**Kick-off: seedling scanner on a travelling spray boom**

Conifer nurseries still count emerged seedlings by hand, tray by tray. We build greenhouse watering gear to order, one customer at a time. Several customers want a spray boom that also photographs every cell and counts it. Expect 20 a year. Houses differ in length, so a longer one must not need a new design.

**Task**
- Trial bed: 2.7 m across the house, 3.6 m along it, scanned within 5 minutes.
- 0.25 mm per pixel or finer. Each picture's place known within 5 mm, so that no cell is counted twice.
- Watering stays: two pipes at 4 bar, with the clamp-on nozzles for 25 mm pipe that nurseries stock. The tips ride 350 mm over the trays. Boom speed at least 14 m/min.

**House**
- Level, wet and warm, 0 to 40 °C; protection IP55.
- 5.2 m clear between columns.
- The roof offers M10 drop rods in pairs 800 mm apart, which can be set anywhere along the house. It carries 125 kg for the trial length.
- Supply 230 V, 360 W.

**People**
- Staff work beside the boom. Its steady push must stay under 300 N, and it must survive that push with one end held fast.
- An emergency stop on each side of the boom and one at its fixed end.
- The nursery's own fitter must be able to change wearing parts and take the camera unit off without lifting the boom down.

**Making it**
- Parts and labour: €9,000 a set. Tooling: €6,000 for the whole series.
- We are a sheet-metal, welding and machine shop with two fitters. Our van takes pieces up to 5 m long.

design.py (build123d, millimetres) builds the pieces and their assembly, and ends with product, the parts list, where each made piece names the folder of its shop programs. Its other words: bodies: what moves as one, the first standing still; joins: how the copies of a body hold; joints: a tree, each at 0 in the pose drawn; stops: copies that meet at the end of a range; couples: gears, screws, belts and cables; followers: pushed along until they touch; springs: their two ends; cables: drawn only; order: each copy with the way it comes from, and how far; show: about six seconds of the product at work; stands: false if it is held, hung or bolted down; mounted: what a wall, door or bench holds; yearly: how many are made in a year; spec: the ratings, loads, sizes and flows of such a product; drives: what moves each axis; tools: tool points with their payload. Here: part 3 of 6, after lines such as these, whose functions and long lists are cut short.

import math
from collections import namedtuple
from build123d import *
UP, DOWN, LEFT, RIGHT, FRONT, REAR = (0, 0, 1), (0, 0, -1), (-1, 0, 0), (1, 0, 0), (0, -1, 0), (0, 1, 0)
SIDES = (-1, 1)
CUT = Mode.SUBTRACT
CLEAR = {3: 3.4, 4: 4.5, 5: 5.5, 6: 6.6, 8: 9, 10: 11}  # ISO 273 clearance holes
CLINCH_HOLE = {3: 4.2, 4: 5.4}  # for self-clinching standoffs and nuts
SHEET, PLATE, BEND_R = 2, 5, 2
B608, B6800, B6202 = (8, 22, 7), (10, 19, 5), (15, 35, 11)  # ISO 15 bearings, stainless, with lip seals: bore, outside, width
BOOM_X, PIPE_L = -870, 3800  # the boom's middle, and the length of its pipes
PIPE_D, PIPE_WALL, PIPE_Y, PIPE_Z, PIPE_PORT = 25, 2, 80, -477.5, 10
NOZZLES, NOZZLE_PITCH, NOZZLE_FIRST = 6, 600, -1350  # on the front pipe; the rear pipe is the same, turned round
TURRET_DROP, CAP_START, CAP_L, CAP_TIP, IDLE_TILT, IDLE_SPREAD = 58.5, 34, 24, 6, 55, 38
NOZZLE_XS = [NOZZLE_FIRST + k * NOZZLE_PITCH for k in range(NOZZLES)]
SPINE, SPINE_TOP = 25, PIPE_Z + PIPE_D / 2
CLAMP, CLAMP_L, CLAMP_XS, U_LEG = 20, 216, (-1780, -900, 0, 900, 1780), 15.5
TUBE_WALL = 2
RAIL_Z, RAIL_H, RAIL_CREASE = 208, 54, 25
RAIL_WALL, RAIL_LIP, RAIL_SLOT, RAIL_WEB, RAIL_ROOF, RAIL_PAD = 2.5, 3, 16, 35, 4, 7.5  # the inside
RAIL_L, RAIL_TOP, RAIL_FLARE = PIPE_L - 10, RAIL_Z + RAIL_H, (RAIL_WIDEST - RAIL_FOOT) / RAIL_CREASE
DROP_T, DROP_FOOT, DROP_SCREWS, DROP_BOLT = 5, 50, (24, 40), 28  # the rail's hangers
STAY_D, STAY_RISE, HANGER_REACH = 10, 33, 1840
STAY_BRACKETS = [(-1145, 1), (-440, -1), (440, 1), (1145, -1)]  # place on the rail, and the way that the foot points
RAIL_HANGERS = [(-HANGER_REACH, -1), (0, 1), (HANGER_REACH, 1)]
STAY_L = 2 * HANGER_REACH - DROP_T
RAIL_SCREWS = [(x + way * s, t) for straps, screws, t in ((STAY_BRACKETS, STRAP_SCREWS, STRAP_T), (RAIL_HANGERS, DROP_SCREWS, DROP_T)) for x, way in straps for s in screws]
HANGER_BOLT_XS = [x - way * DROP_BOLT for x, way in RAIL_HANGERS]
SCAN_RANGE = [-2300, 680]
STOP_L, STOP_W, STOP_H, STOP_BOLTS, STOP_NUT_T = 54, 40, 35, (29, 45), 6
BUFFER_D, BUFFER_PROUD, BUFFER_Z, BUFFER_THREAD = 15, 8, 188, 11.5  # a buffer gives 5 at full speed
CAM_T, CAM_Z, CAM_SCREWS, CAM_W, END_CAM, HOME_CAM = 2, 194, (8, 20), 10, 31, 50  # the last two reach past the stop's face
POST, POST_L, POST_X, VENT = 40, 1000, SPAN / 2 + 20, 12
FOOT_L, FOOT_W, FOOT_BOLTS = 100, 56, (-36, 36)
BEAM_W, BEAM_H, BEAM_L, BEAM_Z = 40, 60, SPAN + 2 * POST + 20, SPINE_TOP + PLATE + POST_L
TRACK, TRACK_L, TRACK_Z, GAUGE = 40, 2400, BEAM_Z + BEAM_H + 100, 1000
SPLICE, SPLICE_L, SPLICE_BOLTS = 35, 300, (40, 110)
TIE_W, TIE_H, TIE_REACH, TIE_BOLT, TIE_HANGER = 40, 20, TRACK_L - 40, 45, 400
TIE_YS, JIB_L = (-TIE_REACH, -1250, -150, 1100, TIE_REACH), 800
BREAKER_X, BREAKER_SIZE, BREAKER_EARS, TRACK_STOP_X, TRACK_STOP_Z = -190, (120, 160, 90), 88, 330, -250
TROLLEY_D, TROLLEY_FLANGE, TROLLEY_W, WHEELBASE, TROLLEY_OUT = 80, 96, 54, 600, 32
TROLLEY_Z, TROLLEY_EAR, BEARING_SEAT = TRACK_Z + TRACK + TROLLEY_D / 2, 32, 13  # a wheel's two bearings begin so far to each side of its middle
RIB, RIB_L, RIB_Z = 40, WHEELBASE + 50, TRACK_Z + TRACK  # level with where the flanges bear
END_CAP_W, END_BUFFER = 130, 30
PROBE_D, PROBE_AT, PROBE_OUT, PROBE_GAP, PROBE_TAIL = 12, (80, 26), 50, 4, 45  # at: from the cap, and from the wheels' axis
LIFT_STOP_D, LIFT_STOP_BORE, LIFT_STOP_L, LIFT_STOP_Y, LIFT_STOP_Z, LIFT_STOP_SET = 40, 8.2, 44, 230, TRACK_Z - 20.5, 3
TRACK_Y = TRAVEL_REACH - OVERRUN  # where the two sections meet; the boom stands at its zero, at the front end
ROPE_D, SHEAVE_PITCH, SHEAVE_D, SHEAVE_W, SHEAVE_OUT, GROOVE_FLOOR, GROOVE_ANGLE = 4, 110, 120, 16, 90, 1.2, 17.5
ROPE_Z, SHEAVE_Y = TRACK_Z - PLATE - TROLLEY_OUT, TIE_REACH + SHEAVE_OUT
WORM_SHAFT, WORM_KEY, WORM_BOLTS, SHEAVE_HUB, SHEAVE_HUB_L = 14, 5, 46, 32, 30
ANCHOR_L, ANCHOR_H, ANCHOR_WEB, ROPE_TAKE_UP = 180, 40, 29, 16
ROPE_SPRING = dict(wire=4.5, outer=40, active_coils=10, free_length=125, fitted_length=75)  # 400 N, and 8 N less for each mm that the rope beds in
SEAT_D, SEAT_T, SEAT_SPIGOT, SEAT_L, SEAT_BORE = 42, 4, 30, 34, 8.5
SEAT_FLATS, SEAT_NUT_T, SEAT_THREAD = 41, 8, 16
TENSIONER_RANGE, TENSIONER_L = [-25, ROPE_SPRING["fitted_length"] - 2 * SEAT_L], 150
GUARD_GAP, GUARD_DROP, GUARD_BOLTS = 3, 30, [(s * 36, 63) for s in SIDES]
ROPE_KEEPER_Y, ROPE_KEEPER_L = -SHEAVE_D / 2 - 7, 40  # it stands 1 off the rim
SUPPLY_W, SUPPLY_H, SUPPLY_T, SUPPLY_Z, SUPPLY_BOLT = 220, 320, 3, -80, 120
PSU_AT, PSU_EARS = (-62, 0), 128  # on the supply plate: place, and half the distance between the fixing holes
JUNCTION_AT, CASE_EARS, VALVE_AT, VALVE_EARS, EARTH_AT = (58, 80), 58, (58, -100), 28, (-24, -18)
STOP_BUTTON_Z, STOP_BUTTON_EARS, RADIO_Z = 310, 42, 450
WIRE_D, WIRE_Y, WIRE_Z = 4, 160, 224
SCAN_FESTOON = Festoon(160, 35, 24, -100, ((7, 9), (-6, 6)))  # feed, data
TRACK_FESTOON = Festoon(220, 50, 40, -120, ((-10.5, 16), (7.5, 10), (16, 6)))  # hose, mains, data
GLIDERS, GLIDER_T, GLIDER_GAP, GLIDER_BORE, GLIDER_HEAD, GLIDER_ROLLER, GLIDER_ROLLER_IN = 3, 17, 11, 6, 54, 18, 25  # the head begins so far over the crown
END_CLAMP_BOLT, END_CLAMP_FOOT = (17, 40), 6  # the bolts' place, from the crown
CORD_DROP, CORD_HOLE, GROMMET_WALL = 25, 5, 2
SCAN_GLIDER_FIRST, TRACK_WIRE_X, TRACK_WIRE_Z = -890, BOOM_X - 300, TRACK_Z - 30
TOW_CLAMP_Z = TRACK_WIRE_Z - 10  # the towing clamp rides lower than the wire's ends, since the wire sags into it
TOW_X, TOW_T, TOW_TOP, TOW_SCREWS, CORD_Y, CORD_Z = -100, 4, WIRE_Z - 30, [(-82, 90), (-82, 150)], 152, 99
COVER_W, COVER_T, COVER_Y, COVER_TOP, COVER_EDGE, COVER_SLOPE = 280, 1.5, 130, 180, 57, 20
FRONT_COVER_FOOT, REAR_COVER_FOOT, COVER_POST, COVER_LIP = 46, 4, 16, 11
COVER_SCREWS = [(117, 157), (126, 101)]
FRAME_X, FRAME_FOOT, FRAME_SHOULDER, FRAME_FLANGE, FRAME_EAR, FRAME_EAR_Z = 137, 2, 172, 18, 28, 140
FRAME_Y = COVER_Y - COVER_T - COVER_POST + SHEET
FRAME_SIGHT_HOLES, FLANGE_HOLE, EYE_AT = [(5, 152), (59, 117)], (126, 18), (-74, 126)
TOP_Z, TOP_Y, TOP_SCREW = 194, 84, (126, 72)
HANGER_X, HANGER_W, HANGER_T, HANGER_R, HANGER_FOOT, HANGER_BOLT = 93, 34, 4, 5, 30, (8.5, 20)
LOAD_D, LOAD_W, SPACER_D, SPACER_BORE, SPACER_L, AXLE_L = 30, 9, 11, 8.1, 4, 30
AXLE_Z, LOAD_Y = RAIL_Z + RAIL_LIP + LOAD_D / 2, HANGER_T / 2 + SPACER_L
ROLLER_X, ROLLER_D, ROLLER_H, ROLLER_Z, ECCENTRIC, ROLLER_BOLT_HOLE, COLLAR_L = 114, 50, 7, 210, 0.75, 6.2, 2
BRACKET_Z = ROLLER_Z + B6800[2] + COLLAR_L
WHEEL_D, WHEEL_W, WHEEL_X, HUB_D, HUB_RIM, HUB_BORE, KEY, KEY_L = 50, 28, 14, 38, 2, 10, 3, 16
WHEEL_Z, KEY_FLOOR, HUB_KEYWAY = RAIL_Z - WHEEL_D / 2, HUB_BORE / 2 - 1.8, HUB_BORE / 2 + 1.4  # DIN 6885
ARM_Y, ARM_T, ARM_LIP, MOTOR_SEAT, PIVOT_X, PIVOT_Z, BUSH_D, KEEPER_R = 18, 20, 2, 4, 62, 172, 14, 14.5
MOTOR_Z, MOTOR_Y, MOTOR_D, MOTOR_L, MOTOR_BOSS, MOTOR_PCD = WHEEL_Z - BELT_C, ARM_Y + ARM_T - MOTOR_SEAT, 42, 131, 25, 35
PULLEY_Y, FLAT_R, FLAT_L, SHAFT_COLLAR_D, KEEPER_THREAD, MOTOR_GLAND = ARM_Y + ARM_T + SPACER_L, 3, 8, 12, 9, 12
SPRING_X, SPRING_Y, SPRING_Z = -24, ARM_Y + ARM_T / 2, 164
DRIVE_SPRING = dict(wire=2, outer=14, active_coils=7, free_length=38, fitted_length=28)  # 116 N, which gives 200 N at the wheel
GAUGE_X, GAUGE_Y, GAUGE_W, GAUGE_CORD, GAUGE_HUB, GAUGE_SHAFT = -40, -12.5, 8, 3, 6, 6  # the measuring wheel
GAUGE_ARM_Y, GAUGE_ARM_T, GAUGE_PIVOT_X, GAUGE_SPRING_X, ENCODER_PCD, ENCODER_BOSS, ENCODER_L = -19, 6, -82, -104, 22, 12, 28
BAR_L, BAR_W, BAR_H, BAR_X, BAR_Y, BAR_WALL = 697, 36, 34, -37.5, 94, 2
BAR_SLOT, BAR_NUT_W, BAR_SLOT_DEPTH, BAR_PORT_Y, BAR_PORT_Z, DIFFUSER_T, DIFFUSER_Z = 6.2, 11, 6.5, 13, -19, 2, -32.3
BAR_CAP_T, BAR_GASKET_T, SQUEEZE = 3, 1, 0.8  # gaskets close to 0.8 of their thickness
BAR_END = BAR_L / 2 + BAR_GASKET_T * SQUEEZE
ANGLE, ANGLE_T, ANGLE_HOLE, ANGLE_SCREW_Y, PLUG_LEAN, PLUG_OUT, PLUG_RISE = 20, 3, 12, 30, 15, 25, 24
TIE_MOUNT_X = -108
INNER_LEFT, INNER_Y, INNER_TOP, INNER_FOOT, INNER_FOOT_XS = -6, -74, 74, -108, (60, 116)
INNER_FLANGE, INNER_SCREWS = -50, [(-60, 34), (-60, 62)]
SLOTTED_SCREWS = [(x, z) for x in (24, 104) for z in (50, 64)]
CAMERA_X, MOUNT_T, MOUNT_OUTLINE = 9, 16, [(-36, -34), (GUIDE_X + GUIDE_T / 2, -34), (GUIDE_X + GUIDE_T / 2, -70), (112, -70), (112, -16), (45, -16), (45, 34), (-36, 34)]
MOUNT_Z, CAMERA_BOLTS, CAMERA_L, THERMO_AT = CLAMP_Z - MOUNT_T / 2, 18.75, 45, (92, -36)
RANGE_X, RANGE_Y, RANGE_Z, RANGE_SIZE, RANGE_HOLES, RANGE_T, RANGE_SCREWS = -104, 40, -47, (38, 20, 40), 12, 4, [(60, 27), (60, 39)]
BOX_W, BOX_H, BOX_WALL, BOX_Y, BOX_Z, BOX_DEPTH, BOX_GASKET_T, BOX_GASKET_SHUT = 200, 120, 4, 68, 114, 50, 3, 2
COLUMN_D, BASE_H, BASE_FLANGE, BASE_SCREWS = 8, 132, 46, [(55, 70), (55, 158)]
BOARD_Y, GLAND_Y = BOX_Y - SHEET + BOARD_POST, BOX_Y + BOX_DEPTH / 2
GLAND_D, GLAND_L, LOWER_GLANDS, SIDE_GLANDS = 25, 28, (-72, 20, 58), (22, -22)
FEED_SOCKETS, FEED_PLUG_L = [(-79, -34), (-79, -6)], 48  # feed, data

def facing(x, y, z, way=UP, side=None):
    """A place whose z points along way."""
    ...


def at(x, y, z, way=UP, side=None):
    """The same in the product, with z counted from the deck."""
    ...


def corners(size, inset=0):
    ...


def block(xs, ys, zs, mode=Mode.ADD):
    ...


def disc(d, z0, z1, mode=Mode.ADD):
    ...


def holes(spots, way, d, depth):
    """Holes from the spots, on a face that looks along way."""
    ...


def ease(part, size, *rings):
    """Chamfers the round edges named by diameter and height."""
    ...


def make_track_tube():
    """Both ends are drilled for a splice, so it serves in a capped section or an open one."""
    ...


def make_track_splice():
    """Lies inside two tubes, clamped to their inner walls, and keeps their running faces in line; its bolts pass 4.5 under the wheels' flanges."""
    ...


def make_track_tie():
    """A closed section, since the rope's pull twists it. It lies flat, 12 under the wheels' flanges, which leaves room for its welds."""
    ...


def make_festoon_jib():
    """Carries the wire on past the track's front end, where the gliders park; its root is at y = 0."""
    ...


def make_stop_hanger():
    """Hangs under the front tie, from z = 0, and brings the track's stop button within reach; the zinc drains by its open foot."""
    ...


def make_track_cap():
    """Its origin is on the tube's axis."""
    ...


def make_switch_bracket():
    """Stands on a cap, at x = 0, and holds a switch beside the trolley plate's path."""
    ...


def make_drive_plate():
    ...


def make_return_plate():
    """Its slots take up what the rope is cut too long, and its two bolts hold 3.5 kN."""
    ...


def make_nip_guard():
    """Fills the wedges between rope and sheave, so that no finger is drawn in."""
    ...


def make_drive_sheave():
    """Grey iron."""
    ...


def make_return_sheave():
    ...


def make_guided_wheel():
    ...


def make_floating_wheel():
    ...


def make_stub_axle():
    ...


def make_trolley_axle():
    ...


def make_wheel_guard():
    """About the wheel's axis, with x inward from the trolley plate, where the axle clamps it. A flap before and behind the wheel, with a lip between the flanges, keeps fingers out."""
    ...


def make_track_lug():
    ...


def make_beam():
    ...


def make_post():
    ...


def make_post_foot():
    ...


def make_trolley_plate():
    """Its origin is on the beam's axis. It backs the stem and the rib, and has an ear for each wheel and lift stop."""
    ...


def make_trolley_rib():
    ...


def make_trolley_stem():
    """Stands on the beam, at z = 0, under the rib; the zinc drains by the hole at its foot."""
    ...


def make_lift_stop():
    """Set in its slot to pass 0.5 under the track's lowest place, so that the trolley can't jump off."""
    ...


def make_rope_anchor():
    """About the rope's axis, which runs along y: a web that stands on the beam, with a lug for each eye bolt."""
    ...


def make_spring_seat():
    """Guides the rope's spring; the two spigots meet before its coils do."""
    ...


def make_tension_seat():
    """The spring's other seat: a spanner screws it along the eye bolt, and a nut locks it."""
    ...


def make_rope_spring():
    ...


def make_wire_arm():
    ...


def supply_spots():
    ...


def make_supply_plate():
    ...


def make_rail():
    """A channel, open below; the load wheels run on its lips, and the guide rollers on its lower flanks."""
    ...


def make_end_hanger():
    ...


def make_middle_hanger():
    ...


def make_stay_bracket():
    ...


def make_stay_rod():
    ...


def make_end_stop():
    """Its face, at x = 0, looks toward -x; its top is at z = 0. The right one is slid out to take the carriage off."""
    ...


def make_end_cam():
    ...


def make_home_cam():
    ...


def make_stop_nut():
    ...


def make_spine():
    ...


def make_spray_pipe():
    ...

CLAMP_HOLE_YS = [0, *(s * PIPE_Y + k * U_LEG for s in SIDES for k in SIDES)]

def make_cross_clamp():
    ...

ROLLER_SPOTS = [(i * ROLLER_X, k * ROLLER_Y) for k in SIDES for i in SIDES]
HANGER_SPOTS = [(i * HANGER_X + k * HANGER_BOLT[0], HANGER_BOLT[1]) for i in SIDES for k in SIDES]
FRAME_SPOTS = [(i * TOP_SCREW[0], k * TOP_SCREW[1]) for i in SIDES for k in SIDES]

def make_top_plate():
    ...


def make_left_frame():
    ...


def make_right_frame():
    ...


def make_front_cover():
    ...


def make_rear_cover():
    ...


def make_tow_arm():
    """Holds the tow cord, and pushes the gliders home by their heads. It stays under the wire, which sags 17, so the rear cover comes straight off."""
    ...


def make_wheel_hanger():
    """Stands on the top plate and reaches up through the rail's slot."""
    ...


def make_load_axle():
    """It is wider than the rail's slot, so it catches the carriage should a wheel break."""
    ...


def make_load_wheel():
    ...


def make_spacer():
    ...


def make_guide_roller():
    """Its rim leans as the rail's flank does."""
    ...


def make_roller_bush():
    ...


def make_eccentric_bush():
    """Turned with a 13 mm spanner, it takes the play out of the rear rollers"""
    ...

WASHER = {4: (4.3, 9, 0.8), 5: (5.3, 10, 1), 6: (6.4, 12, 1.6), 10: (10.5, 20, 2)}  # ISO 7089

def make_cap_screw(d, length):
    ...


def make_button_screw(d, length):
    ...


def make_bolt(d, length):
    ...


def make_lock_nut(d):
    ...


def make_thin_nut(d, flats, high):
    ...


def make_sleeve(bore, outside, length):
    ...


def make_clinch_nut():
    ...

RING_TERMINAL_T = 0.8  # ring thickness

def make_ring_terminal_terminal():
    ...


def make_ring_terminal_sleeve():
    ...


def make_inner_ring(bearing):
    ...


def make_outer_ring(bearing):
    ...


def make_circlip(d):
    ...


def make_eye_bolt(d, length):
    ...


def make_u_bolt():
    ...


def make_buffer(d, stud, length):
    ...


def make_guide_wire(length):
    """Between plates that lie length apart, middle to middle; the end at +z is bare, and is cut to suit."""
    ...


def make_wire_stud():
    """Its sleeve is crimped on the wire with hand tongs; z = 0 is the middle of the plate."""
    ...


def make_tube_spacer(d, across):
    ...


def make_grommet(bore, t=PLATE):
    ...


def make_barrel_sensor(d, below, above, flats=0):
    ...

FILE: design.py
def make_worm_motor():
    """Its output flange lies at z = 0; the motor lies along +x."""
    with BuildPart() as motor:
        block((-40, 40), (-57, 40), (0, 63))
        fillet(motor.edges().filter_by(Axis.Z), 12)
        with Locations(facing(0, -30, 32, RIGHT)):
            disc(46, 30, 68)
            disc(100, 68, 78)
            disc(92, 78, 250)
            with PolarLocations(46, 18), Locations((0, 0, 140)):
                Box(12, 2, 110)
            disc(106, 195, 255)  # the fan's cowl, over the encoder
        block((95, 165), (-65, 5), (70, 112))  # terminal box
        holes([(x, y, 0) for x, y in corners((WORM_BOLTS, WORM_BOLTS))], DOWN, 6, 12)
        disc(WORM_SHAFT + 0.1, 0, 30, CUT)
    return motor.part


SHEAVE_FOOT = ROPE_Z - SHEAVE_W / 2 - TRACK_Z


def make_worm_shaft():
    with BuildPart() as shaft:
        disc(WORM_SHAFT, SHEAVE_FOOT + 0.5, 30)
        disc(18, SHEAVE_FOOT + SHEAVE_HUB_L, -1)
        block((0, WORM_SHAFT / 2 + 2), (-WORM_KEY / 2, WORM_KEY / 2), (SHEAVE_FOOT + 3, SHEAVE_FOOT + SHEAVE_HUB_L - 2))  # its key
        holes([(0, 0, SHEAVE_FOOT + 0.5)], DOWN, 6, 18)
    return shaft.part


def make_case(w, h, deep, ears):
    """A sealed case that stands on z = 0, with a fixing ear at each end."""
    with BuildPart() as case:
        with BuildSketch():
            RectangleRounded(w, h, 5)
        extrude(amount=deep)
        fillet(case.edges().group_by(Axis.Z)[-1], 2)
        with BuildSketch():
            RectangleRounded(20, 2 * ears + 12, 4)
        extrude(amount=3)
        holes([(0, s * ears, 3) for s in SIDES], UP, CLEAR[4], 3)
    return case.part


def make_reset_button():
    with BuildPart() as button:
        disc(29, 0, 10)
        disc(22, 0, 13)
        ease(button, 1, (29, 10), (22, 13))
    return button.part


RADIO_SIZE, RADIO_PORTS = (90, 100, 45), (-31, -14, 28)


def make_access_point():
    """Three glands look along +y, and the antenna along -y."""
    w, h, deep = RADIO_SIZE
    with BuildPart() as radio:
        add(make_case(w, h, deep, CASE_EARS))
        with Locations(*[facing(x, h / 2, deep / 2, REAR) for x in RADIO_PORTS]):
            disc(15, 0, 16)
        with Locations(facing(28, -h / 2, deep / 2, FRONT)):
            disc(14, 0, 20)
            disc(9, 0, 150)
    return radio.part


def festoon_head(size, floor):
    """Two cheeks along x, one on each side of the wire, on a ribbed web whose top is at floor; the ends are its buffers."""
    end, under = size.length / 2, size.crown + GLIDER_HEAD
    block((-end, end), (-GLIDER_T / 2, GLIDER_T / 2), (under, 6))
    block((-end, end), (-GLIDER_GAP / 2, GLIDER_GAP / 2), (floor, 30), CUT)
    for s in SIDES:
        block((4 - end, end - 4), (s * 2, s * GLIDER_T / 2), (under + 4, floor - 4), CUT)


def saddle(size):
    """Hangs under the head by one side, so that cables are laid in with their plugs on; a screw draws a stepped pad down on them. The cord is knotted in the eye below."""
    r, half, centre, under = size.radius, size.width / 2, size.crown - size.radius, size.crown + GLIDER_HEAD
    pad = size.crown + max(d for _, d in size.lanes) + 4
    with Locations(facing(0, 0, centre, REAR)):
        disc(2 * r, -half, half)
        for s in SIDES:
            disc(2 * r + 10, s * half, s * (half + 3))
            disc(2 * r - 6, s * 2, s * (half + 3), CUT)
    block((-r - 5, r + 5), (-half - 3, half + 3), (centre - r - 5, centre), CUT)
    block((-4, 4), (-6, 6), (centre - CORD_DROP - 7, centre))
    holes([(4, 0, centre - CORD_DROP)], RIGHT, CORD_HOLE, 8)
    block((-18, 18), (half, half + 3), (size.crown, under))
    block((-18, 18), (0, half + 3), (under, under + 4))
    block((-12, 12), (1 - half, half - 1), (pad - 4, pad))
    for y, d in size.lanes:
        block((-12, 12), (y - d / 2, y + d / 2), (size.crown + d, pad))
    disc(6, pad, under)


def roller_places(size):
    return [facing(s * (size.length / 2 - GLIDER_ROLLER_IN), 0, (WIRE_D + GLIDER_ROLLER) / 2, REAR) for s in SIDES]


def make_glider(size):
    """A festoon trolley, about the wire's axis: two rollers run on the wire, and a bore in each buffer keeps them on."""
    end = size.length / 2
    with BuildPart() as glider:
        with Locations(*roller_places(size)):
            disc(26, -GLIDER_T / 2, GLIDER_T / 2)
        festoon_head(size, -5)
        for s in SIDES:
            block((s * (end - 8), s * end), (-GLIDER_T / 2, GLIDER_T / 2), (-5, 6))
        holes([(end, 0, 0)], RIGHT, GLIDER_BORE, size.length)
        with Locations(*roller_places(size)):
            disc(6, -GLIDER_T / 2, GLIDER_T / 2)
        saddle(size)
    return glider.part


def make_glider_roller():
    with BuildPart() as roller:
        with BuildSketch(Plane.XZ):
            half = [(3.1, 5), (15, 5), (15, 4.5), (GLIDER_ROLLER / 2, 2.2)]
            Polygon(*[(r, -z) for r, z in half], *half[::-1], align=None)
        revolve(axis=Axis.Z)
    return roller.part


def make_end_clamp(size, end):
    """A saddle that is bolted by a foot at one end; the wire passes free between its cheeks, however it sags."""
    x, z = end * size.length / 2, size.crown + END_CLAMP_BOLT[1]
    with BuildPart() as clamp:
        festoon_head(size, size.crown + GLIDER_HEAD + 14)
        saddle(size)
        block((x, x - end * END_CLAMP_FOOT), (-END_CLAMP_BOLT[0] - 9, END_CLAMP_BOLT[0] + 9), (z - 12, size.crown + GLIDER_HEAD + 2))
        holes([(x, s * END_CLAMP_BOLT[0], z) for s in SIDES], (end, 0, 0), CLEAR[6], END_CLAMP_FOOT)
    return clamp.part


def make_stop_button():
    with BuildPart() as button:
        disc(40, 20, 39)
        fillet(button.edges().sort_by(Axis.Z)[-1], 9)
        disc(29, 0, 11)
        disc(18, 0, 20)
    return button.part


def make_water_valve():
    """Water comes in at +y, and leaves by two tails at -y."""
    with BuildPart() as valve:
        add(make_case(66, 40, 38, VALVE_EARS))
        disc(32, 38, 76)  # coil
        tails = [facing(22, 20, 20, REAR), *(facing(s * 22, -20, 20, FRONT) for s in SIDES)]
        with Locations(*tails):
            disc(11, 0, 26)
            disc(8, -24, 26, CUT)
        holes([(26, 0, 20)], RIGHT, 8, 52)
    return valve.part


def make_pipe_end(tail):
    """A compression fitting; the pipe ends at z = 0."""
    with BuildPart() as fitting:
        disc(38, -26, -8)
        disc(32, -8, 6)
        if tail:
            disc(11, 6, 32)
            disc(8, 0, 32, CUT)
        disc(PIPE_D, -26, 0, CUT)
    return fitting.part


TILT, SPREAD = math.radians(IDLE_TILT), math.radians(IDLE_SPREAD)
OUTLETS = [DOWN, *((math.sin(TILT) * math.cos(SPREAD), s * math.sin(TILT) * math.sin(SPREAD), -math.cos(TILT)) for s in SIDES)]
OUTLET_PLACES = [Plane((0, 0, -TURRET_DROP), Vector(way).cross(Vector(across)), way).location for way, across in zip(OUTLETS, (RIGHT, REAR, REAR))]
NOZZLE_SCREW = facing(0, -26, 12, FRONT)


def make_nozzle_body():
    """It clamps round the pipe, which runs along x: a drip stop at -x, and a turret of three outlets, of which the lowest is open."""
    with BuildPart() as body:
        block((-13, 13), (-19, 19), (-20, 19))
        fillet(body.edges().filter_by(Axis.X), 7)
        block((-11, 11), (-26, 0), (5, 18))  # lug of the clamp's screw, between two ears
        for s in SIDES:
            block((s * 8, s * 11), (-29, -8), (5, 22))
            block((-13, 13), (s * 18.2, s * 19), (-0.4, 0.4), CUT)  # the seam between the clamp's halves
        with Locations(NOZZLE_SCREW):
            disc(4, -8, 0, CUT)
        disc(22, -40, -18)
        with Locations(facing(0, 0, -50, RIGHT)):
            disc(31, -45, 0)
            disc(35, -65, -43)
            with PolarLocations(17.5, 10), Locations((0, 0, -54)):  # the ribs of the drip stop's cap
                Box(3, 3, 20)
        with Locations((0, 0, -TURRET_DROP)):
            Sphere(24, rotation=(90, 0, 90))
        with Locations(*OUTLET_PLACES):
            disc(18, 0, CAP_START + 10)
        holes([(20, 0, 0)], RIGHT, PIPE_D, 40)
        disc(8, -TURRET_DROP - CAP_START - 10, 0, CUT)
    return body.part


def make_nozzle_cap():
    """A bayonet cap with two wings and four ribs, and its flat-fan tip."""
    with BuildPart() as cap:
        disc(25, 0, CAP_L)
        block((-19, 19), (-3, 3), (2, CAP_L))
        with PolarLocations(12.5, 4, 45), Locations((0, 0, CAP_L / 2)):
            Box(2.4, 2.4, CAP_L - 4)
        disc(12, CAP_L, CAP_L + CAP_TIP)
        ease(cap, 2, (12, CAP_L + CAP_TIP))
        disc(18, 0, 10, CUT)
        disc(2, 0, CAP_L + CAP_TIP, CUT)
    return cap.part


# ---------------------------------------------------------------- where the copies sit

ON_DECK = at(0, 0, 0)
SIDEWAYS, LENGTHWAYS = (LEFT, RIGHT), (FRONT, REAR)

# Track
TRACK_XS = [BOOM_X + s * GAUGE / 2 for s in SIDES]
TRACK_TUBES = [at(x, TRACK_Y + k * TRACK_L / 2, TRACK_Z + TRACK / 2, side=(s, 0, 0)) for k in (1, -1) for s, x in zip(SIDES, TRACK_XS)]  # rear section, front section
SPLICES = [at(x - s * ((TRACK - SPLICE) / 2 - TUBE_WALL), TRACK_Y, TRACK_Z + TRACK / 2, side=(s, 0, 0)) for s, x in zip(SIDES, TRACK_XS)]
SPLICE_FIXINGS = [at(x + s * TRACK / 2, TRACK_Y + k * y, TRACK_Z + TRACK / 2, (s, 0, 0)) for k in (1, -1) for s, x in zip(SIDES, TRACK_XS) for y in SPLICE_BOLTS]
TRACK_ENDS = [(x, TRACK_Y + way[1] * TRACK_L, way) for way in LENGTHWAYS for x in TRACK_XS]
TIES = [at(BOOM_X, TRACK_Y + y, TRACK_Z + TIE_H / 2) for y in TIE_YS]
BREAKER = TIES[0] * facing(BREAKER_X, 0, TIE_H / 2, side=REAR)
TRACK_CAPS = [at(x, y, TRACK_Z + TRACK / 2, way, (-way[1], 0, 0)) for x, y, way in TRACK_ENDS]
TRACK_BUFFERS = [at(x, y, TROLLEY_Z, (0, -way[1], 0)) for x, y, way in TRACK_ENDS]
TRACK_BUFFER_NUTS = [at(x, y + way[1] * PLATE, TROLLEY_Z, way) for x, y, way in TRACK_ENDS]
SWITCH_BRACKETS = [at(TRACK_XS[0] - PROBE_OUT - PLATE / 2, TRACK_Y + s * TRACK_L, TROLLEY_Z, (-s, 0, 0), (0, -s, 0)) for s in SIDES]
PROBE_SPOTS = [(TRACK_XS[0] - PROBE_OUT, TRACK_Y + s * (TRACK_L - PROBE_AT[0]), TROLLEY_Z + PROBE_AT[1]) for s in SIDES]
PROBES = [at(*place, RIGHT) for place in PROBE_SPOTS]
DRIVE_END, RETURN_END = TRACK_Y - SHEAVE_Y, TRACK_Y + SHEAVE_Y
SHEAVE_PLATES = [at(BOOM_X, y, TRACK_Z - PLATE, side=way) for y, way in ((DRIVE_END, RIGHT), (RETURN_END, LEFT))]
GUARD_FIXINGS = [plate * Pos(x, y, PLATE) for plate in SHEAVE_PLATES for x, y in GUARD_BOLTS]
ROPE_KEEPERS = [plate * Pos(0, ROPE_KEEPER_Y, PLATE) for plate in SHEAVE_PLATES]
PLATE_BOLT_SPOTS = [(BOOM_X + i * TIE_BOLT, TRACK_Y + k * TIE_REACH) for k in SIDES for i in SIDES]
STUB_AXLES = [at(x, k * WHEELBASE / 2, TROLLEY_Z, (-s, 0, 0)) for s, x in zip(SIDES, TRACK_XS) for k in SIDES] + [at(BOOM_X, RETURN_END, ROPE_Z, DOWN)]
STUB_BEARINGS = [axle * Pos(0, 0, s * BEARING_SEAT) for axle in STUB_AXLES[:4] for s in SIDES] + [STUB_AXLES[4] * Pos(0, 0, -B6202[2] / 2)]
LIFT_STOPS = [at(x + s * TROLLEY_OUT, k * LIFT_STOP_Y, LIFT_STOP_Z, (-s, 0, 0)) for s, x in zip(SIDES, TRACK_XS) for k in SIDES]
WHEEL_GUARDS = [at(x + s * TROLLEY_OUT, k * WHEELBASE / 2, TROLLEY_Z, side=(-s, 0, 0)) for s, x in zip(SIDES, TRACK_XS) for k in SIDES]
JIB_Y = TRACK_Y - TIE_REACH - TIE_W / 2
TRACK_WIRE_YS = (JIB_Y - JIB_L + 10, TRACK_Y + TIE_REACH)
TRACK_WIRE_L = TRACK_WIRE_YS[1] - TRACK_WIRE_YS[0]
TRACK_LUGS = [at(TRACK_WIRE_X, y, TRACK_WIRE_Z, FRONT) for y in TRACK_WIRE_YS]

# Boom
POST_XS = [BOOM_X + s * POST_X for s in SIDES]
STRAPS = {x: at(BOOM_X + x, 0, RAIL_TOP, side=(way, 0, 0)) for x, way in RAIL_HANGERS + STAY_BRACKETS}
END_STOPS = [at(reach + s * (FRAME_X + BUFFER_PROUD), 0, RAIL_Z, side=(s, 0, 0)) for s, reach in zip(SIDES, SCAN_RANGE)]
CAM_FIXINGS = [END_STOPS[k] * facing(x, s * (STOP_W / 2 + CAM_T), CAM_Z - RAIL_Z, (0, s, 0)) for k, s in ((0, -1), (1, -1), (0, 1)) for x in CAM_SCREWS]  # left end, right end, home
TROLLEY_PLATES = [at(x + s * (TROLLEY_OUT + PLATE / 2), 0, BEAM_Z + BEAM_H / 2, RIGHT) for s, x in zip(SIDES, TRACK_XS)]
RIBS = [at(x + s * (TROLLEY_OUT + PLATE + RIB / 2), 0, RIB_Z) for s, x in zip(SIDES, TRACK_XS)]
STEMS = [at(x + s * (TROLLEY_OUT + PLATE + BEAM_H / 2), 0, BEAM_Z + BEAM_H, side=(s, 0, 0)) for s, x in zip(SIDES, TRACK_XS)]
ROPE_X, ROPE_SPRING_Y = BOOM_X + SHEAVE_PITCH / 2, ANCHOR_L / 2 - PLATE - SEAT_T
ROPE_EYES = [at(ROPE_X, y, ROPE_Z, way, UP) for y, way in zip((-ANCHOR_L / 2, ANCHOR_L / 2 - TENSIONER_RANGE[0]), LENGTHWAYS)]
SPRING_SEATS = [at(ROPE_X, ROPE_SPRING_Y - k * ROPE_SPRING["fitted_length"], ROPE_Z, way) for k, way in enumerate(LENGTHWAYS)]
PIPES = [at(BOOM_X, s * PIPE_Y, PIPE_Z, side=(-s, 0, 0)) for s in SIDES]
NOZZLE_PLACES = [pipe * Pos(x, 0, 0) for pipe in PIPES for x in NOZZLE_XS]
CAP_WAYS = {"Blue cap": [0] * 2 * NOZZLES, "Yellow cap": [1] * NOZZLES + [2] * NOZZLES, "Red cap": [2] * NOZZLES + [1] * NOZZLES}
CAPS = {name: [body * OUTLET_PLACES[k] * Pos(0, 0, CAP_START) for body, k in zip(NOZZLE_PLACES, ways)] for name, ways in CAP_WAYS.items()}
FOOT_BOLT_XS = [BOOM_X + s * (POST_X - b) for s in SIDES for b in FOOT_BOLTS]
SUPPLY_X = POST_XS[0] - POST / 2
SUPPLY = at(SUPPLY_X, 0, SUPPLY_Z, LEFT, FRONT)
STOP_BOXES = [at(x, -POST / 2, STOP_BUTTON_Z, FRONT) for x in POST_XS[::-1]] + [at(BOOM_X + TRACK_STOP_X, TRACK_Y - TIE_REACH - TIE_W / 2, TRACK_STOP_Z, FRONT)]
RADIO = at(POST_XS[0], POST / 2, RADIO_Z, REAR)
WIRE_ARMS = [at(x, WIRE_Y, WIRE_Z, RIGHT) for x in POST_XS]
EARTHS = [TRACK_LUGS[0] * facing(*EARTH_AT, PLATE / 2), WIRE_ARMS[0] * facing(*EARTH_AT, -PLATE / 2, DOWN)]
EARTH_RINGS = [earth * Pos(0, 0, WASHER[6][2]) * Rot(0, 0, 180) for earth in EARTHS]
WIRE_NUTS = [at(x + way[0] * PLATE / 2, WIRE_Y, WIRE_Z, way) for x, way in zip(POST_XS, SIDEWAYS)]
WIRE_NUTS += [at(TRACK_WIRE_X, y + way[1] * PLATE / 2, TRACK_WIRE_Z, way) for y, way in zip(TRACK_WIRE_YS, LENGTHWAYS)]

# Festoons; gliders count from the moving end
SCAN_CLAMP_X, TRACK_CLAMP_Y = POST_XS[0] + (PLATE + SCAN_FESTOON.length) / 2, TRACK_WIRE_YS[0] + (PLATE + TRACK_FESTOON.length) / 2
TOW_CLAMP_Y = -(BEAM_W + TRACK_FESTOON.length) / 2
SCAN_GLIDER_XS = [SCAN_GLIDER_FIRST + k * (SCAN_CLAMP_X - SCAN_GLIDER_FIRST) / GLIDERS for k in range(GLIDERS)]
TRAVEL_SHARES = [1 - (k + 1) / (GLIDERS + 1) for k in range(GLIDERS)]
TRAVEL_GLIDER_YS = [TRACK_CLAMP_Y + share * (TOW_CLAMP_Y - TRACK_CLAMP_Y) for share in TRAVEL_SHARES]
SCAN_SHARES = [1 + (TOW_X - TOW_T / 2 - (k + 0.5) * (SCAN_FESTOON.length + 1) - x) / SCAN_RANGE[0] for k, x in enumerate(SCAN_GLIDER_XS)]
SCAN_CLAMP, *SCAN_GLIDERS = [at(x, WIRE_Y, WIRE_Z) for x in (SCAN_CLAMP_X, *SCAN_GLIDER_XS)]
TRACK_CLAMP, *TRAVEL_GLIDERS = [at(TRACK_WIRE_X, y, TRACK_WIRE_Z, side=REAR) for y in (TRACK_CLAMP_Y, *TRAVEL_GLIDER_YS)]
TOW_CLAMP = at(TRACK_WIRE_X, TOW_CLAMP_Y, TOW_CLAMP_Z, side=REAR)
SCAN_ROLLERS, TRAVEL_ROLLERS = ([glider * roller for glider in gliders for roller in roller_places(size)] for gliders, size in ((SCAN_GLIDERS, SCAN_FESTOON), (TRAVEL_GLIDERS, TRACK_FESTOON)))
END_CLAMP_FIXINGS = [clamp * facing(end * (size.length / 2 - END_CLAMP_FOOT), s * END_CLAMP_BOLT[0], size.crown + END_CLAMP_BOLT[1], (-end, 0, 0))
                     for clamp, size, end in ((SCAN_CLAMP, SCAN_FESTOON, -1), (TRACK_CLAMP, TRACK_FESTOON, -1), (TOW_CLAMP, TRACK_FESTOON, 1)) for s in SIDES]

# Carriage
LOAD_SEATS = [at(s * HANGER_X, way[1] * LOAD_Y, AXLE_Z, way) for way in LENGTHWAYS for s in SIDES]
ROLLER_SEATS = [at(x - ECCENTRIC * (y > 0), y, ROLLER_Z) for x, y in ROLLER_SPOTS]
SWING = at(WHEEL_X, 0, WHEEL_Z, REAR)  # z along the wheel's shaft, y down to the motor
SHAFT_SEATS = [SWING * Pos(0, 0, ARM_Y + ARM_LIP + k * (B608[2] + SPACER_L)) for k in range(2)]
MOTOR = at(WHEEL_X, MOTOR_Y, MOTOR_Z, REAR)
PULLEYS = [at(WHEEL_X, PULLEY_Y, z, REAR) for z in (WHEEL_Z, MOTOR_Z)]

KEEPERS = [at(WHEEL_X + s * KEEPER_R, ARM_Y + ARM_T, WHEEL_Z, REAR) for s in SIDES]
SPRING_FOOT = SPRING_Z - DRIVE_SPRING["fitted_length"]
ENCODER = at(GAUGE_X, GAUGE_ARM_Y - GAUGE_ARM_T, WHEEL_Z, REAR)
GAUGE_WHEEL = at(GAUGE_X, GAUGE_Y, WHEEL_Z, REAR)
COVER_SPOTS = [(s * x, way[1], z, way) for way in LENGTHWAYS for s in SIDES for x, z in COVER_SCREWS]
BARS = [at(BAR_X, s * BAR_Y, 0) for s in SIDES]
BAR_ENDS = [at(BAR_X + way[0] * BAR_END, s * BAR_Y, 0, way, (0, way[0], 0)) for way in SIDEWAYS for s in SIDES]
SOCKETS = [at(BAR_X + BAR_END + BAR_CAP_T, s * BAR_Y, BAR_PORT_Z, RIGHT, UP) for s in SIDES]
BAR_SCREW_SPOTS = [(i * (FRAME_X + ANGLE_HOLE), k * BAR_Y, ANGLE_T) for k in SIDES for i in SIDES] + [(x, -BAR_Y, SHEET) for x in (*INNER_FOOT_XS, TIE_MOUNT_X)]
CAMERA = at(CAMERA_X, 0, MOUNT_Z + MOUNT_T)
HOOD = at(CAMERA_X, 0, MOUNT_Z)
BOX = at(0, BOX_Y, BOX_Z)
BOX_GLANDS = [at(x, GLAND_Y, BOX_Z - BOX_H / 2, DOWN) for x in LOWER_GLANDS] + [at(BOX_W / 2, GLAND_Y, BOX_Z + z, RIGHT, UP) for z in SIDE_GLANDS]


def on_webs(spots, ways):
    return [at(way[0] * FRAME_X, y, z, way) for way in ways for y, z in spots]


def behind(places, depth):
    """The places that face away from these, depth further in."""
    return [place * Pos(0, 0, -depth) * Rot(180, 0, 0) for place in places]


def in_box(spots, y, way):
    return [at(x, y, BOX_Z + z, way) for x, z in spots]


BASE_FIXINGS, INNER_FIXINGS, RANGE_FIXINGS = on_webs(BASE_SCREWS, SIDEWAYS), on_webs(INNER_SCREWS, [RIGHT]), on_webs(RANGE_SCREWS, [LEFT])
ANGLE_FIXINGS = [place * Pos(0, 0, ANGLE_T) for place in on_webs([(s * ANGLE_SCREW_Y, ANGLE_HOLE) for s in SIDES], SIDEWAYS)]
FRAME_FIXINGS = [at(x, y, TOP_Z) for x, y in FRAME_SPOTS]
SLOTTED_FIXINGS = [at(x, INNER_Y, z, FRONT) for x, z in SLOTTED_SCREWS]
TOW_FIXINGS = [at(x, COVER_Y + TOW_T, z, REAR) for x, z in TOW_SCREWS]
SUPPLY_FIXINGS = [SUPPLY * Pos(y, z, SUPPLY_T + 3) for y, z in supply_spots()]
SUPPLY_BOLTS = [SUPPLY * Pos(0, s * SUPPLY_BOLT, SUPPLY_T) for s in SIDES]
STOP_BOX_FIXINGS = [box * Pos(0, s * STOP_BUTTON_EARS, 3) for box in STOP_BOXES for s in SIDES]
RADIO_FIXINGS = [RADIO * Pos(0, s * CASE_EARS, 3) for s in SIDES]
FEEDS = in_box(FEED_SOCKETS, BOX_Y - SHEET, FRONT)
BREAKER_FIXINGS = [BREAKER * Pos(0, s * BREAKER_EARS, 3) for s in SIDES]
HANGER_FIXINGS = [at(x, y, TOP_Z + HANGER_T) for x, y in HANGER_SPOTS]
BEAM_FIXINGS = [at(BOOM_X + x, 0, BEAM_Z - DROP_T, DOWN) for x in HANGER_BOLT_XS]
PLATE_FIXINGS = [at(x, y, TRACK_Z - PLATE, DOWN) for x, y in PLATE_BOLT_SPOTS]
SPINE_FIXINGS = [at(BOOM_X + x, 0, SPINE_TOP - SPINE, DOWN) for x in CLAMP_XS]
FOOT_FIXINGS = [at(x, 0, SPINE_TOP - SPINE, DOWN) for x in FOOT_BOLT_XS]

if __name__ == "__main__":
    def several(piece, places):
        return [place * piece for place in places]

    short_screw, clinch_nut, nut_6, nut_8 = make_button_screw(4, 8), make_clinch_nut(), make_lock_nut(6), make_lock_nut(8)
    nozzle_cap, glider_roller = make_nozzle_cap(), make_glider_roller()
    assembly = Compound(children=[
        *several(make_track_tube(), TRACK_TUBES),  # Track tube
        *several(make_track_splice(), SPLICES),  # Track splice
        *several(make_bolt(8, 55), SPLICE_FIXINGS),  # Splice bolt
        *several(make_tube_spacer(8, TRACK - TUBE_WALL), behind(SPLICE_FIXINGS, 0)),  # Splice spacer
        *several(nut_8, behind(SPLICE_FIXINGS, TRACK)),  # Splice nut
        *several(make_track_tie(), TIES),  # Track tie
        *several(make_track_cap(), TRACK_CAPS),  # Track cap
        at(TRACK_WIRE_X, JIB_Y, TRACK_Z + TIE_H / 2) * make_festoon_jib(),  # Festoon jib-1
        at(BOOM_X + TRACK_STOP_X, TRACK_Y - TIE_REACH, TRACK_Z) * make_stop_hanger(),  # Stop hanger-1
        *several(make_track_lug(), TRACK_LUGS),  # Track lug
        *several(make_buffer(END_BUFFER, 8, 20), TRACK_BUFFERS),  # Track buffer
        *several(nut_8, TRACK_BUFFER_NUTS),  # Buffer nut
        *several(make_switch_bracket(), SWITCH_BRACKETS),  # Switch bracket
        *several(make_barrel_sensor(PROBE_D, PROBE_TAIL, PROBE_OUT - TROLLEY_OUT - PLATE - PROBE_GAP, 17), PROBES),  # Reference switch
        *several(make_thin_nut(PROBE_D, 18, 6), behind(PROBES, PLATE)),  # Reference nut
        *several(make_grommet(VENT - 2 * GROMMET_WALL), [cap * Pos(0, 0, PLATE / 2) for cap in TRACK_CAPS[::2]]),  # Track grommet
        BREAKER * make_case(*BREAKER_SIZE, BREAKER_EARS),  # Breaker box-1
        BREAKER * Pos(0, -45, BREAKER_SIZE[2]) * make_reset_button(),  # Reset button-1
        *several(make_cap_screw(4, 30), BREAKER_FIXINGS),  # Breaker screw
        *several(make_tube_spacer(4, TIE_H), behind(BREAKER_FIXINGS, 3 + TUBE_WALL)),  # Breaker spacer
        *several(make_lock_nut(4), behind(BREAKER_FIXINGS, 3 + TIE_H)),  # Breaker nut
        *several(make_bolt(6, 16), behind(EARTHS, PLATE)),  # Earth stud
        *several(make_sleeve(*WASHER[6]), EARTHS),  # Earth washer
        *several(make_ring_terminal_terminal(), EARTH_RINGS),  # Earth terminal
        *several(make_ring_terminal_sleeve(), EARTH_RINGS),  # Earth sleeve
        *several(nut_6, [ring * Pos(0, 0, RING_TERMINAL_T) for ring in EARTH_RINGS]),  # Earth nut
        SHEAVE_PLATES[0] * make_drive_plate(),  # Drive plate-1
        SHEAVE_PLATES[1] * make_return_plate(),  # Return plate-1
        *several(make_bolt(8, 40), PLATE_FIXINGS),  # Plate bolt
        *several(make_tube_spacer(8, TIE_H), behind(PLATE_FIXINGS, PLATE + TUBE_WALL)),  # Plate spacer
        *several(nut_8, behind(PLATE_FIXINGS, PLATE + TIE_H)),  # Plate nut
        *several(make_nip_guard(), [plate * Pos(0, 0, -GUARD_DROP - PLATE) for plate in SHEAVE_PLATES]),  # Nip guard
        *several(make_cap_screw(6, 50), GUARD_FIXINGS),  # Guard screw
        *several(make_sleeve(6.4, 12, GUARD_DROP), behind(GUARD_FIXINGS, PLATE)),  # Guard spacer
        *several(nut_6, behind(GUARD_FIXINGS, GUARD_DROP + 2 * PLATE)),  # Guard nut
        *several(make_cap_screw(6, 55), ROPE_KEEPERS),  # Rope keeper screw
        *several(make_sleeve(6.4, 12, ROPE_KEEPER_L), behind(ROPE_KEEPERS, PLATE)),  # Rope keeper
        *several(nut_6, behind(ROPE_KEEPERS, PLATE + ROPE_KEEPER_L)),  # Rope keeper nut
        at(BOOM_X, DRIVE_END, TRACK_Z) * make_worm_motor(),  # Travel motor-1
        at(BOOM_X, DRIVE_END, TRACK_Z) * make_worm_shaft(),  # Travel motor shaft-1
        *several(make_cap_screw(6, 16), [at(BOOM_X + x, DRIVE_END + y, TRACK_Z - PLATE, DOWN) for x, y in corners((WORM_BOLTS, WORM_BOLTS))]),  # Travel motor screw
        at(BOOM_X, DRIVE_END, ROPE_Z) * make_drive_sheave(),  # Drive sheave-1
        at(BOOM_X, DRIVE_END, ROPE_Z - SHEAVE_W / 2, DOWN) * make_sleeve(6.4, 24, 2),  # Sheave washer-1
        at(BOOM_X, DRIVE_END, ROPE_Z - SHEAVE_W / 2 - 2, DOWN) * make_cap_screw(6, 16),  # Sheave screw-1
        STUB_AXLES[-1] * make_return_sheave(),  # Return sheave-1
        *several(make_guided_wheel(), STUB_AXLES[:2]),  # Guided wheel
        *several(make_floating_wheel(), STUB_AXLES[2:4]),  # Floating wheel
        *several(make_trolley_axle(), STUB_AXLES[:4]),  # Trolley axle
        *several(make_wheel_guard(), WHEEL_GUARDS),  # Wheel guard
        STUB_AXLES[-1] * make_stub_axle(),  # Stub axle-1
        *several(make_inner_ring(B6202), STUB_BEARINGS),  # Stub bearing inner
        *several(make_outer_ring(B6202), STUB_BEARINGS),  # Stub bearing outer
        *several(make_circlip(15), [seat * Pos(0, 0, B6202[2]) for seat in STUB_BEARINGS[1::2] + STUB_BEARINGS[-1:]]),  # Stub circlip
        *several(make_sleeve(*WASHER[10]), behind(STUB_AXLES, TROLLEY_OUT + PLATE)),  # Stub washer
        *several(make_bolt(10, 20), behind(STUB_AXLES, TROLLEY_OUT + PLATE + WASHER[10][2])),  # Stub bolt
        at(TRACK_WIRE_X, sum(TRACK_WIRE_YS) / 2, TRACK_WIRE_Z, REAR) * make_guide_wire(TRACK_WIRE_L),  # Track wire-1

        at(BOOM_X, 0, BEAM_Z + BEAM_H / 2) * make_beam(),  # Beam-1
        *several(make_post(), [at(x, 0, BEAM_Z - POST_L / 2) for x in POST_XS]),  # Post
        *several(make_post_foot(), [at(x, 0, SPINE_TOP) for x in POST_XS]),  # Post foot
        *several(make_trolley_plate(), TROLLEY_PLATES),  # Trolley plate
        *several(make_trolley_stem(), STEMS),  # Trolley stem
        *several(make_trolley_rib(), RIBS),  # Trolley rib
        *several(make_lift_stop(), LIFT_STOPS),  # Lift stop
        *several(make_bolt(8, 60), [stop * Pos(0, 0, LIFT_STOP_L) for stop in LIFT_STOPS]),  # Lift stop bolt
        *several(nut_8, behind(LIFT_STOPS, PLATE)),  # Lift stop nut
        at(ROPE_X, 0, ROPE_Z) * make_rope_anchor(),  # Rope anchor-1
        ROPE_EYES[0] * make_eye_bolt(8, 20),  # Rope eye-1
        ROPE_EYES[1] * make_eye_bolt(8, TENSIONER_L),  # Tension eye-1
        SPRING_SEATS[0] * make_spring_seat(),  # Spring seat-1
        SPRING_SEATS[1] * make_tension_seat(),  # Tension seat-1
        SPRING_SEATS[0] * make_rope_spring(),  # Rope spring-1
        *several(nut_8, behind(ROPE_EYES[:1], PLATE) + behind(SPRING_SEATS[1:], SEAT_NUT_T)),  # Rope nut
        *several(make_wire_arm(), WIRE_ARMS),  # Wire arm
        at(BOOM_X, WIRE_Y, WIRE_Z, RIGHT) * make_guide_wire(2 * POST_X),  # Festoon wire-1
        *several(make_wire_stud(), [nut * Pos(0, 0, -PLATE / 2) for nut in WIRE_NUTS[1::2]]),  # Wire stud
        *several(nut_6, WIRE_NUTS),  # Wire nut
        *several(make_glider(SCAN_FESTOON), SCAN_GLIDERS),  # Glider
        *several(glider_roller, SCAN_ROLLERS),  # Glider roller
        *several(make_glider(TRACK_FESTOON), TRAVEL_GLIDERS),  # Track glider
        *several(glider_roller, TRAVEL_ROLLERS),  # Track glider roller
        SCAN_CLAMP * make_end_clamp(SCAN_FESTOON, -1),  # End clamp-1
        TRACK_CLAMP * make_end_clamp(TRACK_FESTOON, -1),  # Track clamp-1
        TOW_CLAMP * make_end_clamp(TRACK_FESTOON, 1),  # Tow clamp-1
        *several(make_bolt(6, 20), END_CLAMP_FIXINGS[:4]),  # End clamp bolt
        *several(make_bolt(6, 55), END_CLAMP_FIXINGS[4:]),  # Tow clamp bolt
        *several(make_tube_spacer(6, BEAM_W), behind(END_CLAMP_FIXINGS[4:], END_CLAMP_FOOT + TUBE_WALL)),  # Tow clamp spacer
        *several(nut_6, behind(END_CLAMP_FIXINGS[:4], END_CLAMP_FOOT + PLATE) + behind(END_CLAMP_FIXINGS[4:], END_CLAMP_FOOT + BEAM_W)),  # End clamp nut
        at(BOOM_X, 0, RAIL_Z) * make_rail(),  # Rail-1
        *several(make_end_hanger(), [STRAPS[s * HANGER_REACH] for s in SIDES]),  # End hanger
        STRAPS[0] * make_middle_hanger(),  # Middle hanger-1
        *several(make_stay_bracket(), [STRAPS[x] for x, _ in STAY_BRACKETS]),  # Stay bracket
        *several(make_cap_screw(5, 12), [at(BOOM_X + x, 0, RAIL_TOP + t) for x, t in RAIL_SCREWS]),  # Rail screw
        at(BOOM_X, 0, RAIL_TOP + STAY_RISE, RIGHT) * make_stay_rod(),  # Stay rod-1
        *several(make_cap_screw(6, 16), [at(BOOM_X + way[0] * (STAY_L / 2 + DROP_T), 0, RAIL_TOP + STAY_RISE, way) for way in SIDEWAYS]),  # Stay screw
        *several(make_bolt(8, 80), BEAM_FIXINGS),  # Beam bolt
        *several(make_tube_spacer(8, BEAM_H), behind(BEAM_FIXINGS, DROP_T + TUBE_WALL)),  # Beam spacer
        *several(nut_8, behind(BEAM_FIXINGS, DROP_T + BEAM_H)),  # Beam nut
        *several(make_end_stop(), END_STOPS),  # End stop
        *several(make_end_cam(), END_STOPS),  # End cam
        END_STOPS[0] * make_home_cam(),  # Home cam-1
        *several(make_button_screw(3, 8), CAM_FIXINGS),  # Cam screw
        *several(make_stop_nut(), [stop * Pos(0, 0, RAIL_LIP) for stop in END_STOPS]),  # Stop nut
        *several(make_cap_screw(6, 45), [stop * facing(x, 0, -STOP_H, DOWN) for stop in END_STOPS for x in STOP_BOLTS]),  # Stop screw
        *several(make_buffer(BUFFER_D, 4, 10), [stop * facing(BUFFER_D - BUFFER_PROUD, 0, BUFFER_Z - RAIL_Z, LEFT) for stop in END_STOPS]),  # Rail buffer
        at(BOOM_X, 0, PIPE_Z) * make_spine(),  # Spine-1
        *several(make_tube_spacer(6, SPINE), behind(FOOT_FIXINGS + SPINE_FIXINGS, 0)),  # Spine spacer
        *several(make_bolt(6, 40), FOOT_FIXINGS),  # Foot bolt
        *several(nut_6, behind(FOOT_FIXINGS, SPINE + PLATE)),  # Foot nut
        *several(make_spray_pipe(), PIPES),  # Spray pipe
        *several(make_cross_clamp(), [at(BOOM_X + x, 0, SPINE_TOP + CLAMP / 2) for x in CLAMP_XS]),  # Cross clamp
        *several(make_tube_spacer(6, CLAMP), behind(SPINE_FIXINGS, SPINE)),  # Clamp spacer
        *several(make_u_bolt(), [at(BOOM_X + x, s * PIPE_Y, PIPE_Z) for x in CLAMP_XS for s in SIDES]),  # U bolt
        *several(make_bolt(6, 55), SPINE_FIXINGS),  # Spine bolt
        *several(nut_6, [at(BOOM_X + x, y, SPINE_TOP + CLAMP) for x in CLAMP_XS for y in CLAMP_HOLE_YS]),  # Clamp nut
        *several(make_nozzle_body(), NOZZLE_PLACES),  # Nozzle body
        *several(make_button_screw(4, 8), [body * NOZZLE_SCREW for body in NOZZLE_PLACES]),  # Nozzle screw
        *several(nozzle_cap, CAPS["Blue cap"]),  # Blue cap
        *several(nozzle_cap, CAPS["Yellow cap"]),  # Yellow cap
        *several(nozzle_cap, CAPS["Red cap"]),  # Red cap
        *several(make_pipe_end(True), [at(BOOM_X - PIPE_L / 2, s * PIPE_Y, PIPE_Z, LEFT) for s in SIDES]),  # Pipe inlet
        *several(make_pipe_end(False), [at(BOOM_X + PIPE_L / 2, s * PIPE_Y, PIPE_Z, RIGHT) for s in SIDES]),  # Pipe cap
        SUPPLY * make_supply_plate(),  # Supply plate-1
        *several(clinch_nut, behind(SUPPLY_FIXINGS, SUPPLY_T + 3)),  # Supply clinch nut
        *several(make_bolt(6, 55), SUPPLY_BOLTS),  # Supply bolt
        *several(make_tube_spacer(6, POST), behind(SUPPLY_BOLTS, SUPPLY_T + TUBE_WALL)),  # Supply spacer
        *several(nut_6, behind(SUPPLY_BOLTS, SUPPLY_T + POST)),  # Supply nut
        SUPPLY * Pos(*PSU_AT, SUPPLY_T) * make_case(68, 240, 39, PSU_EARS),  # Power supply-1
        SUPPLY * Pos(*JUNCTION_AT, SUPPLY_T) * make_case(90, 100, 70, CASE_EARS),  # Junction box-1
        SUPPLY * Pos(*VALVE_AT, SUPPLY_T) * make_water_valve(),  # Water valve-1
        *several(make_button_screw(4, 10), SUPPLY_FIXINGS),  # Supply screw
        *several(make_case(68, 68, 53, STOP_BUTTON_EARS), STOP_BOXES),  # Stop box
        *several(make_stop_button(), [box * Pos(0, 0, 53) for box in STOP_BOXES]),  # Stop button
        *several(make_cap_screw(4, 50), STOP_BOX_FIXINGS),  # Stop box screw
        *several(make_tube_spacer(4, POST), behind(STOP_BOX_FIXINGS, 3 + TUBE_WALL)),  # Stop box spacer
        *several(make_lock_nut(4), behind(STOP_BOX_FIXINGS, 3 + POST)),  # Stop box nut
        RADIO * make_access_point(),  # Access point-1
        *several(make_cap_screw(4, 50), RADIO_FIXINGS),  # Access point screw
        *several(make_tube_spacer(4, POST), behind(RADIO_FIXINGS, 3)),  # Access point spacer
        *several(make_lock_nut(4), behind(RADIO_FIXINGS, 3 + POST)),  # Access point nut

        at(0, 0, TOP_Z) * make_top_plate(),  # Top plate-1
        ON_DECK * make_left_frame(),  # Left frame-1
        ON_DECK * make_right_frame(),  # Right frame-1
        *several(clinch_nut, behind(FRAME_FIXINGS, PLATE + SHEET)),  # Frame clinch nut
        *several(make_button_screw(4, 10), FRAME_FIXINGS),  # Frame screw
        *several(make_sleeve(3, CLINCH_HOLE[3], COVER_POST), [at(x, s * (FRAME_Y - SHEET), z, way) for x, s, z, way in COVER_SPOTS]),  # Cover standoff
        ON_DECK * make_front_cover(),  # Front cover-1
        ON_DECK * make_rear_cover(),  # Rear cover-1
        *several(make_button_screw(3, 8), [at(x, s * COVER_Y, z, way) for x, s, z, way in COVER_SPOTS]),  # Cover screw
        at(-FRAME_X, *EYE_AT, LEFT) * make_eye_bolt(6, 13),  # Cable eye-1
        at(SHEET - FRAME_X, *EYE_AT, RIGHT) * nut_6,  # Eye nut-1
        ON_DECK * make_tow_arm(),  # Tow arm-1
        at(TOW_X, CORD_Y, CORD_Z, RIGHT) * make_grommet(CORD_HOLE, TOW_T),  # Cord grommet-1
        *several(clinch_nut, behind(TOW_FIXINGS, TOW_T + COVER_T)),  # Tow clinch nut
        *several(short_screw, TOW_FIXINGS),  # Tow screw

        *several(make_wheel_hanger(), [at(s * HANGER_X, 0, TOP_Z) for s in SIDES]),  # Wheel hanger
        *several(make_button_screw(6, 20), HANGER_FIXINGS),  # Hanger screw
        *several(nut_6, behind(HANGER_FIXINGS, HANGER_T + PLATE)),  # Hanger nut
        *several(make_load_axle(), [at(s * HANGER_X, 0, AXLE_Z, REAR) for s in SIDES]),  # Load axle
        *several(make_spacer(), [seat * Pos(0, 0, -SPACER_L) for seat in LOAD_SEATS] + [seat * Pos(0, 0, B608[2]) for seat in SHAFT_SEATS]),  # Spacer
        *several(make_load_wheel(), LOAD_SEATS),  # Load wheel
        *several(make_inner_ring(B608), LOAD_SEATS + SHAFT_SEATS),  # Wheel bearing inner
        *several(make_outer_ring(B608), LOAD_SEATS + SHAFT_SEATS),  # Wheel bearing outer
        *several(make_circlip(8), [seat * Pos(0, 0, B608[2]) for seat in LOAD_SEATS]),  # Axle circlip
        *several(make_roller_bush(), ROLLER_SEATS[:2]),  # Roller bush
        *several(make_eccentric_bush(), ROLLER_SEATS[2:]),  # Eccentric bush
        *several(make_guide_roller(), ROLLER_SEATS),  # Guide roller
        *several(make_inner_ring(B6800), ROLLER_SEATS),  # Roller bearing inner
        *several(make_outer_ring(B6800), ROLLER_SEATS),  # Roller bearing outer
        *several(make_sleeve(6.2, 12, COLLAR_L), [at(x, y, BRACKET_Z - COLLAR_L) for x, y in ROLLER_SPOTS]),  # Roller collar
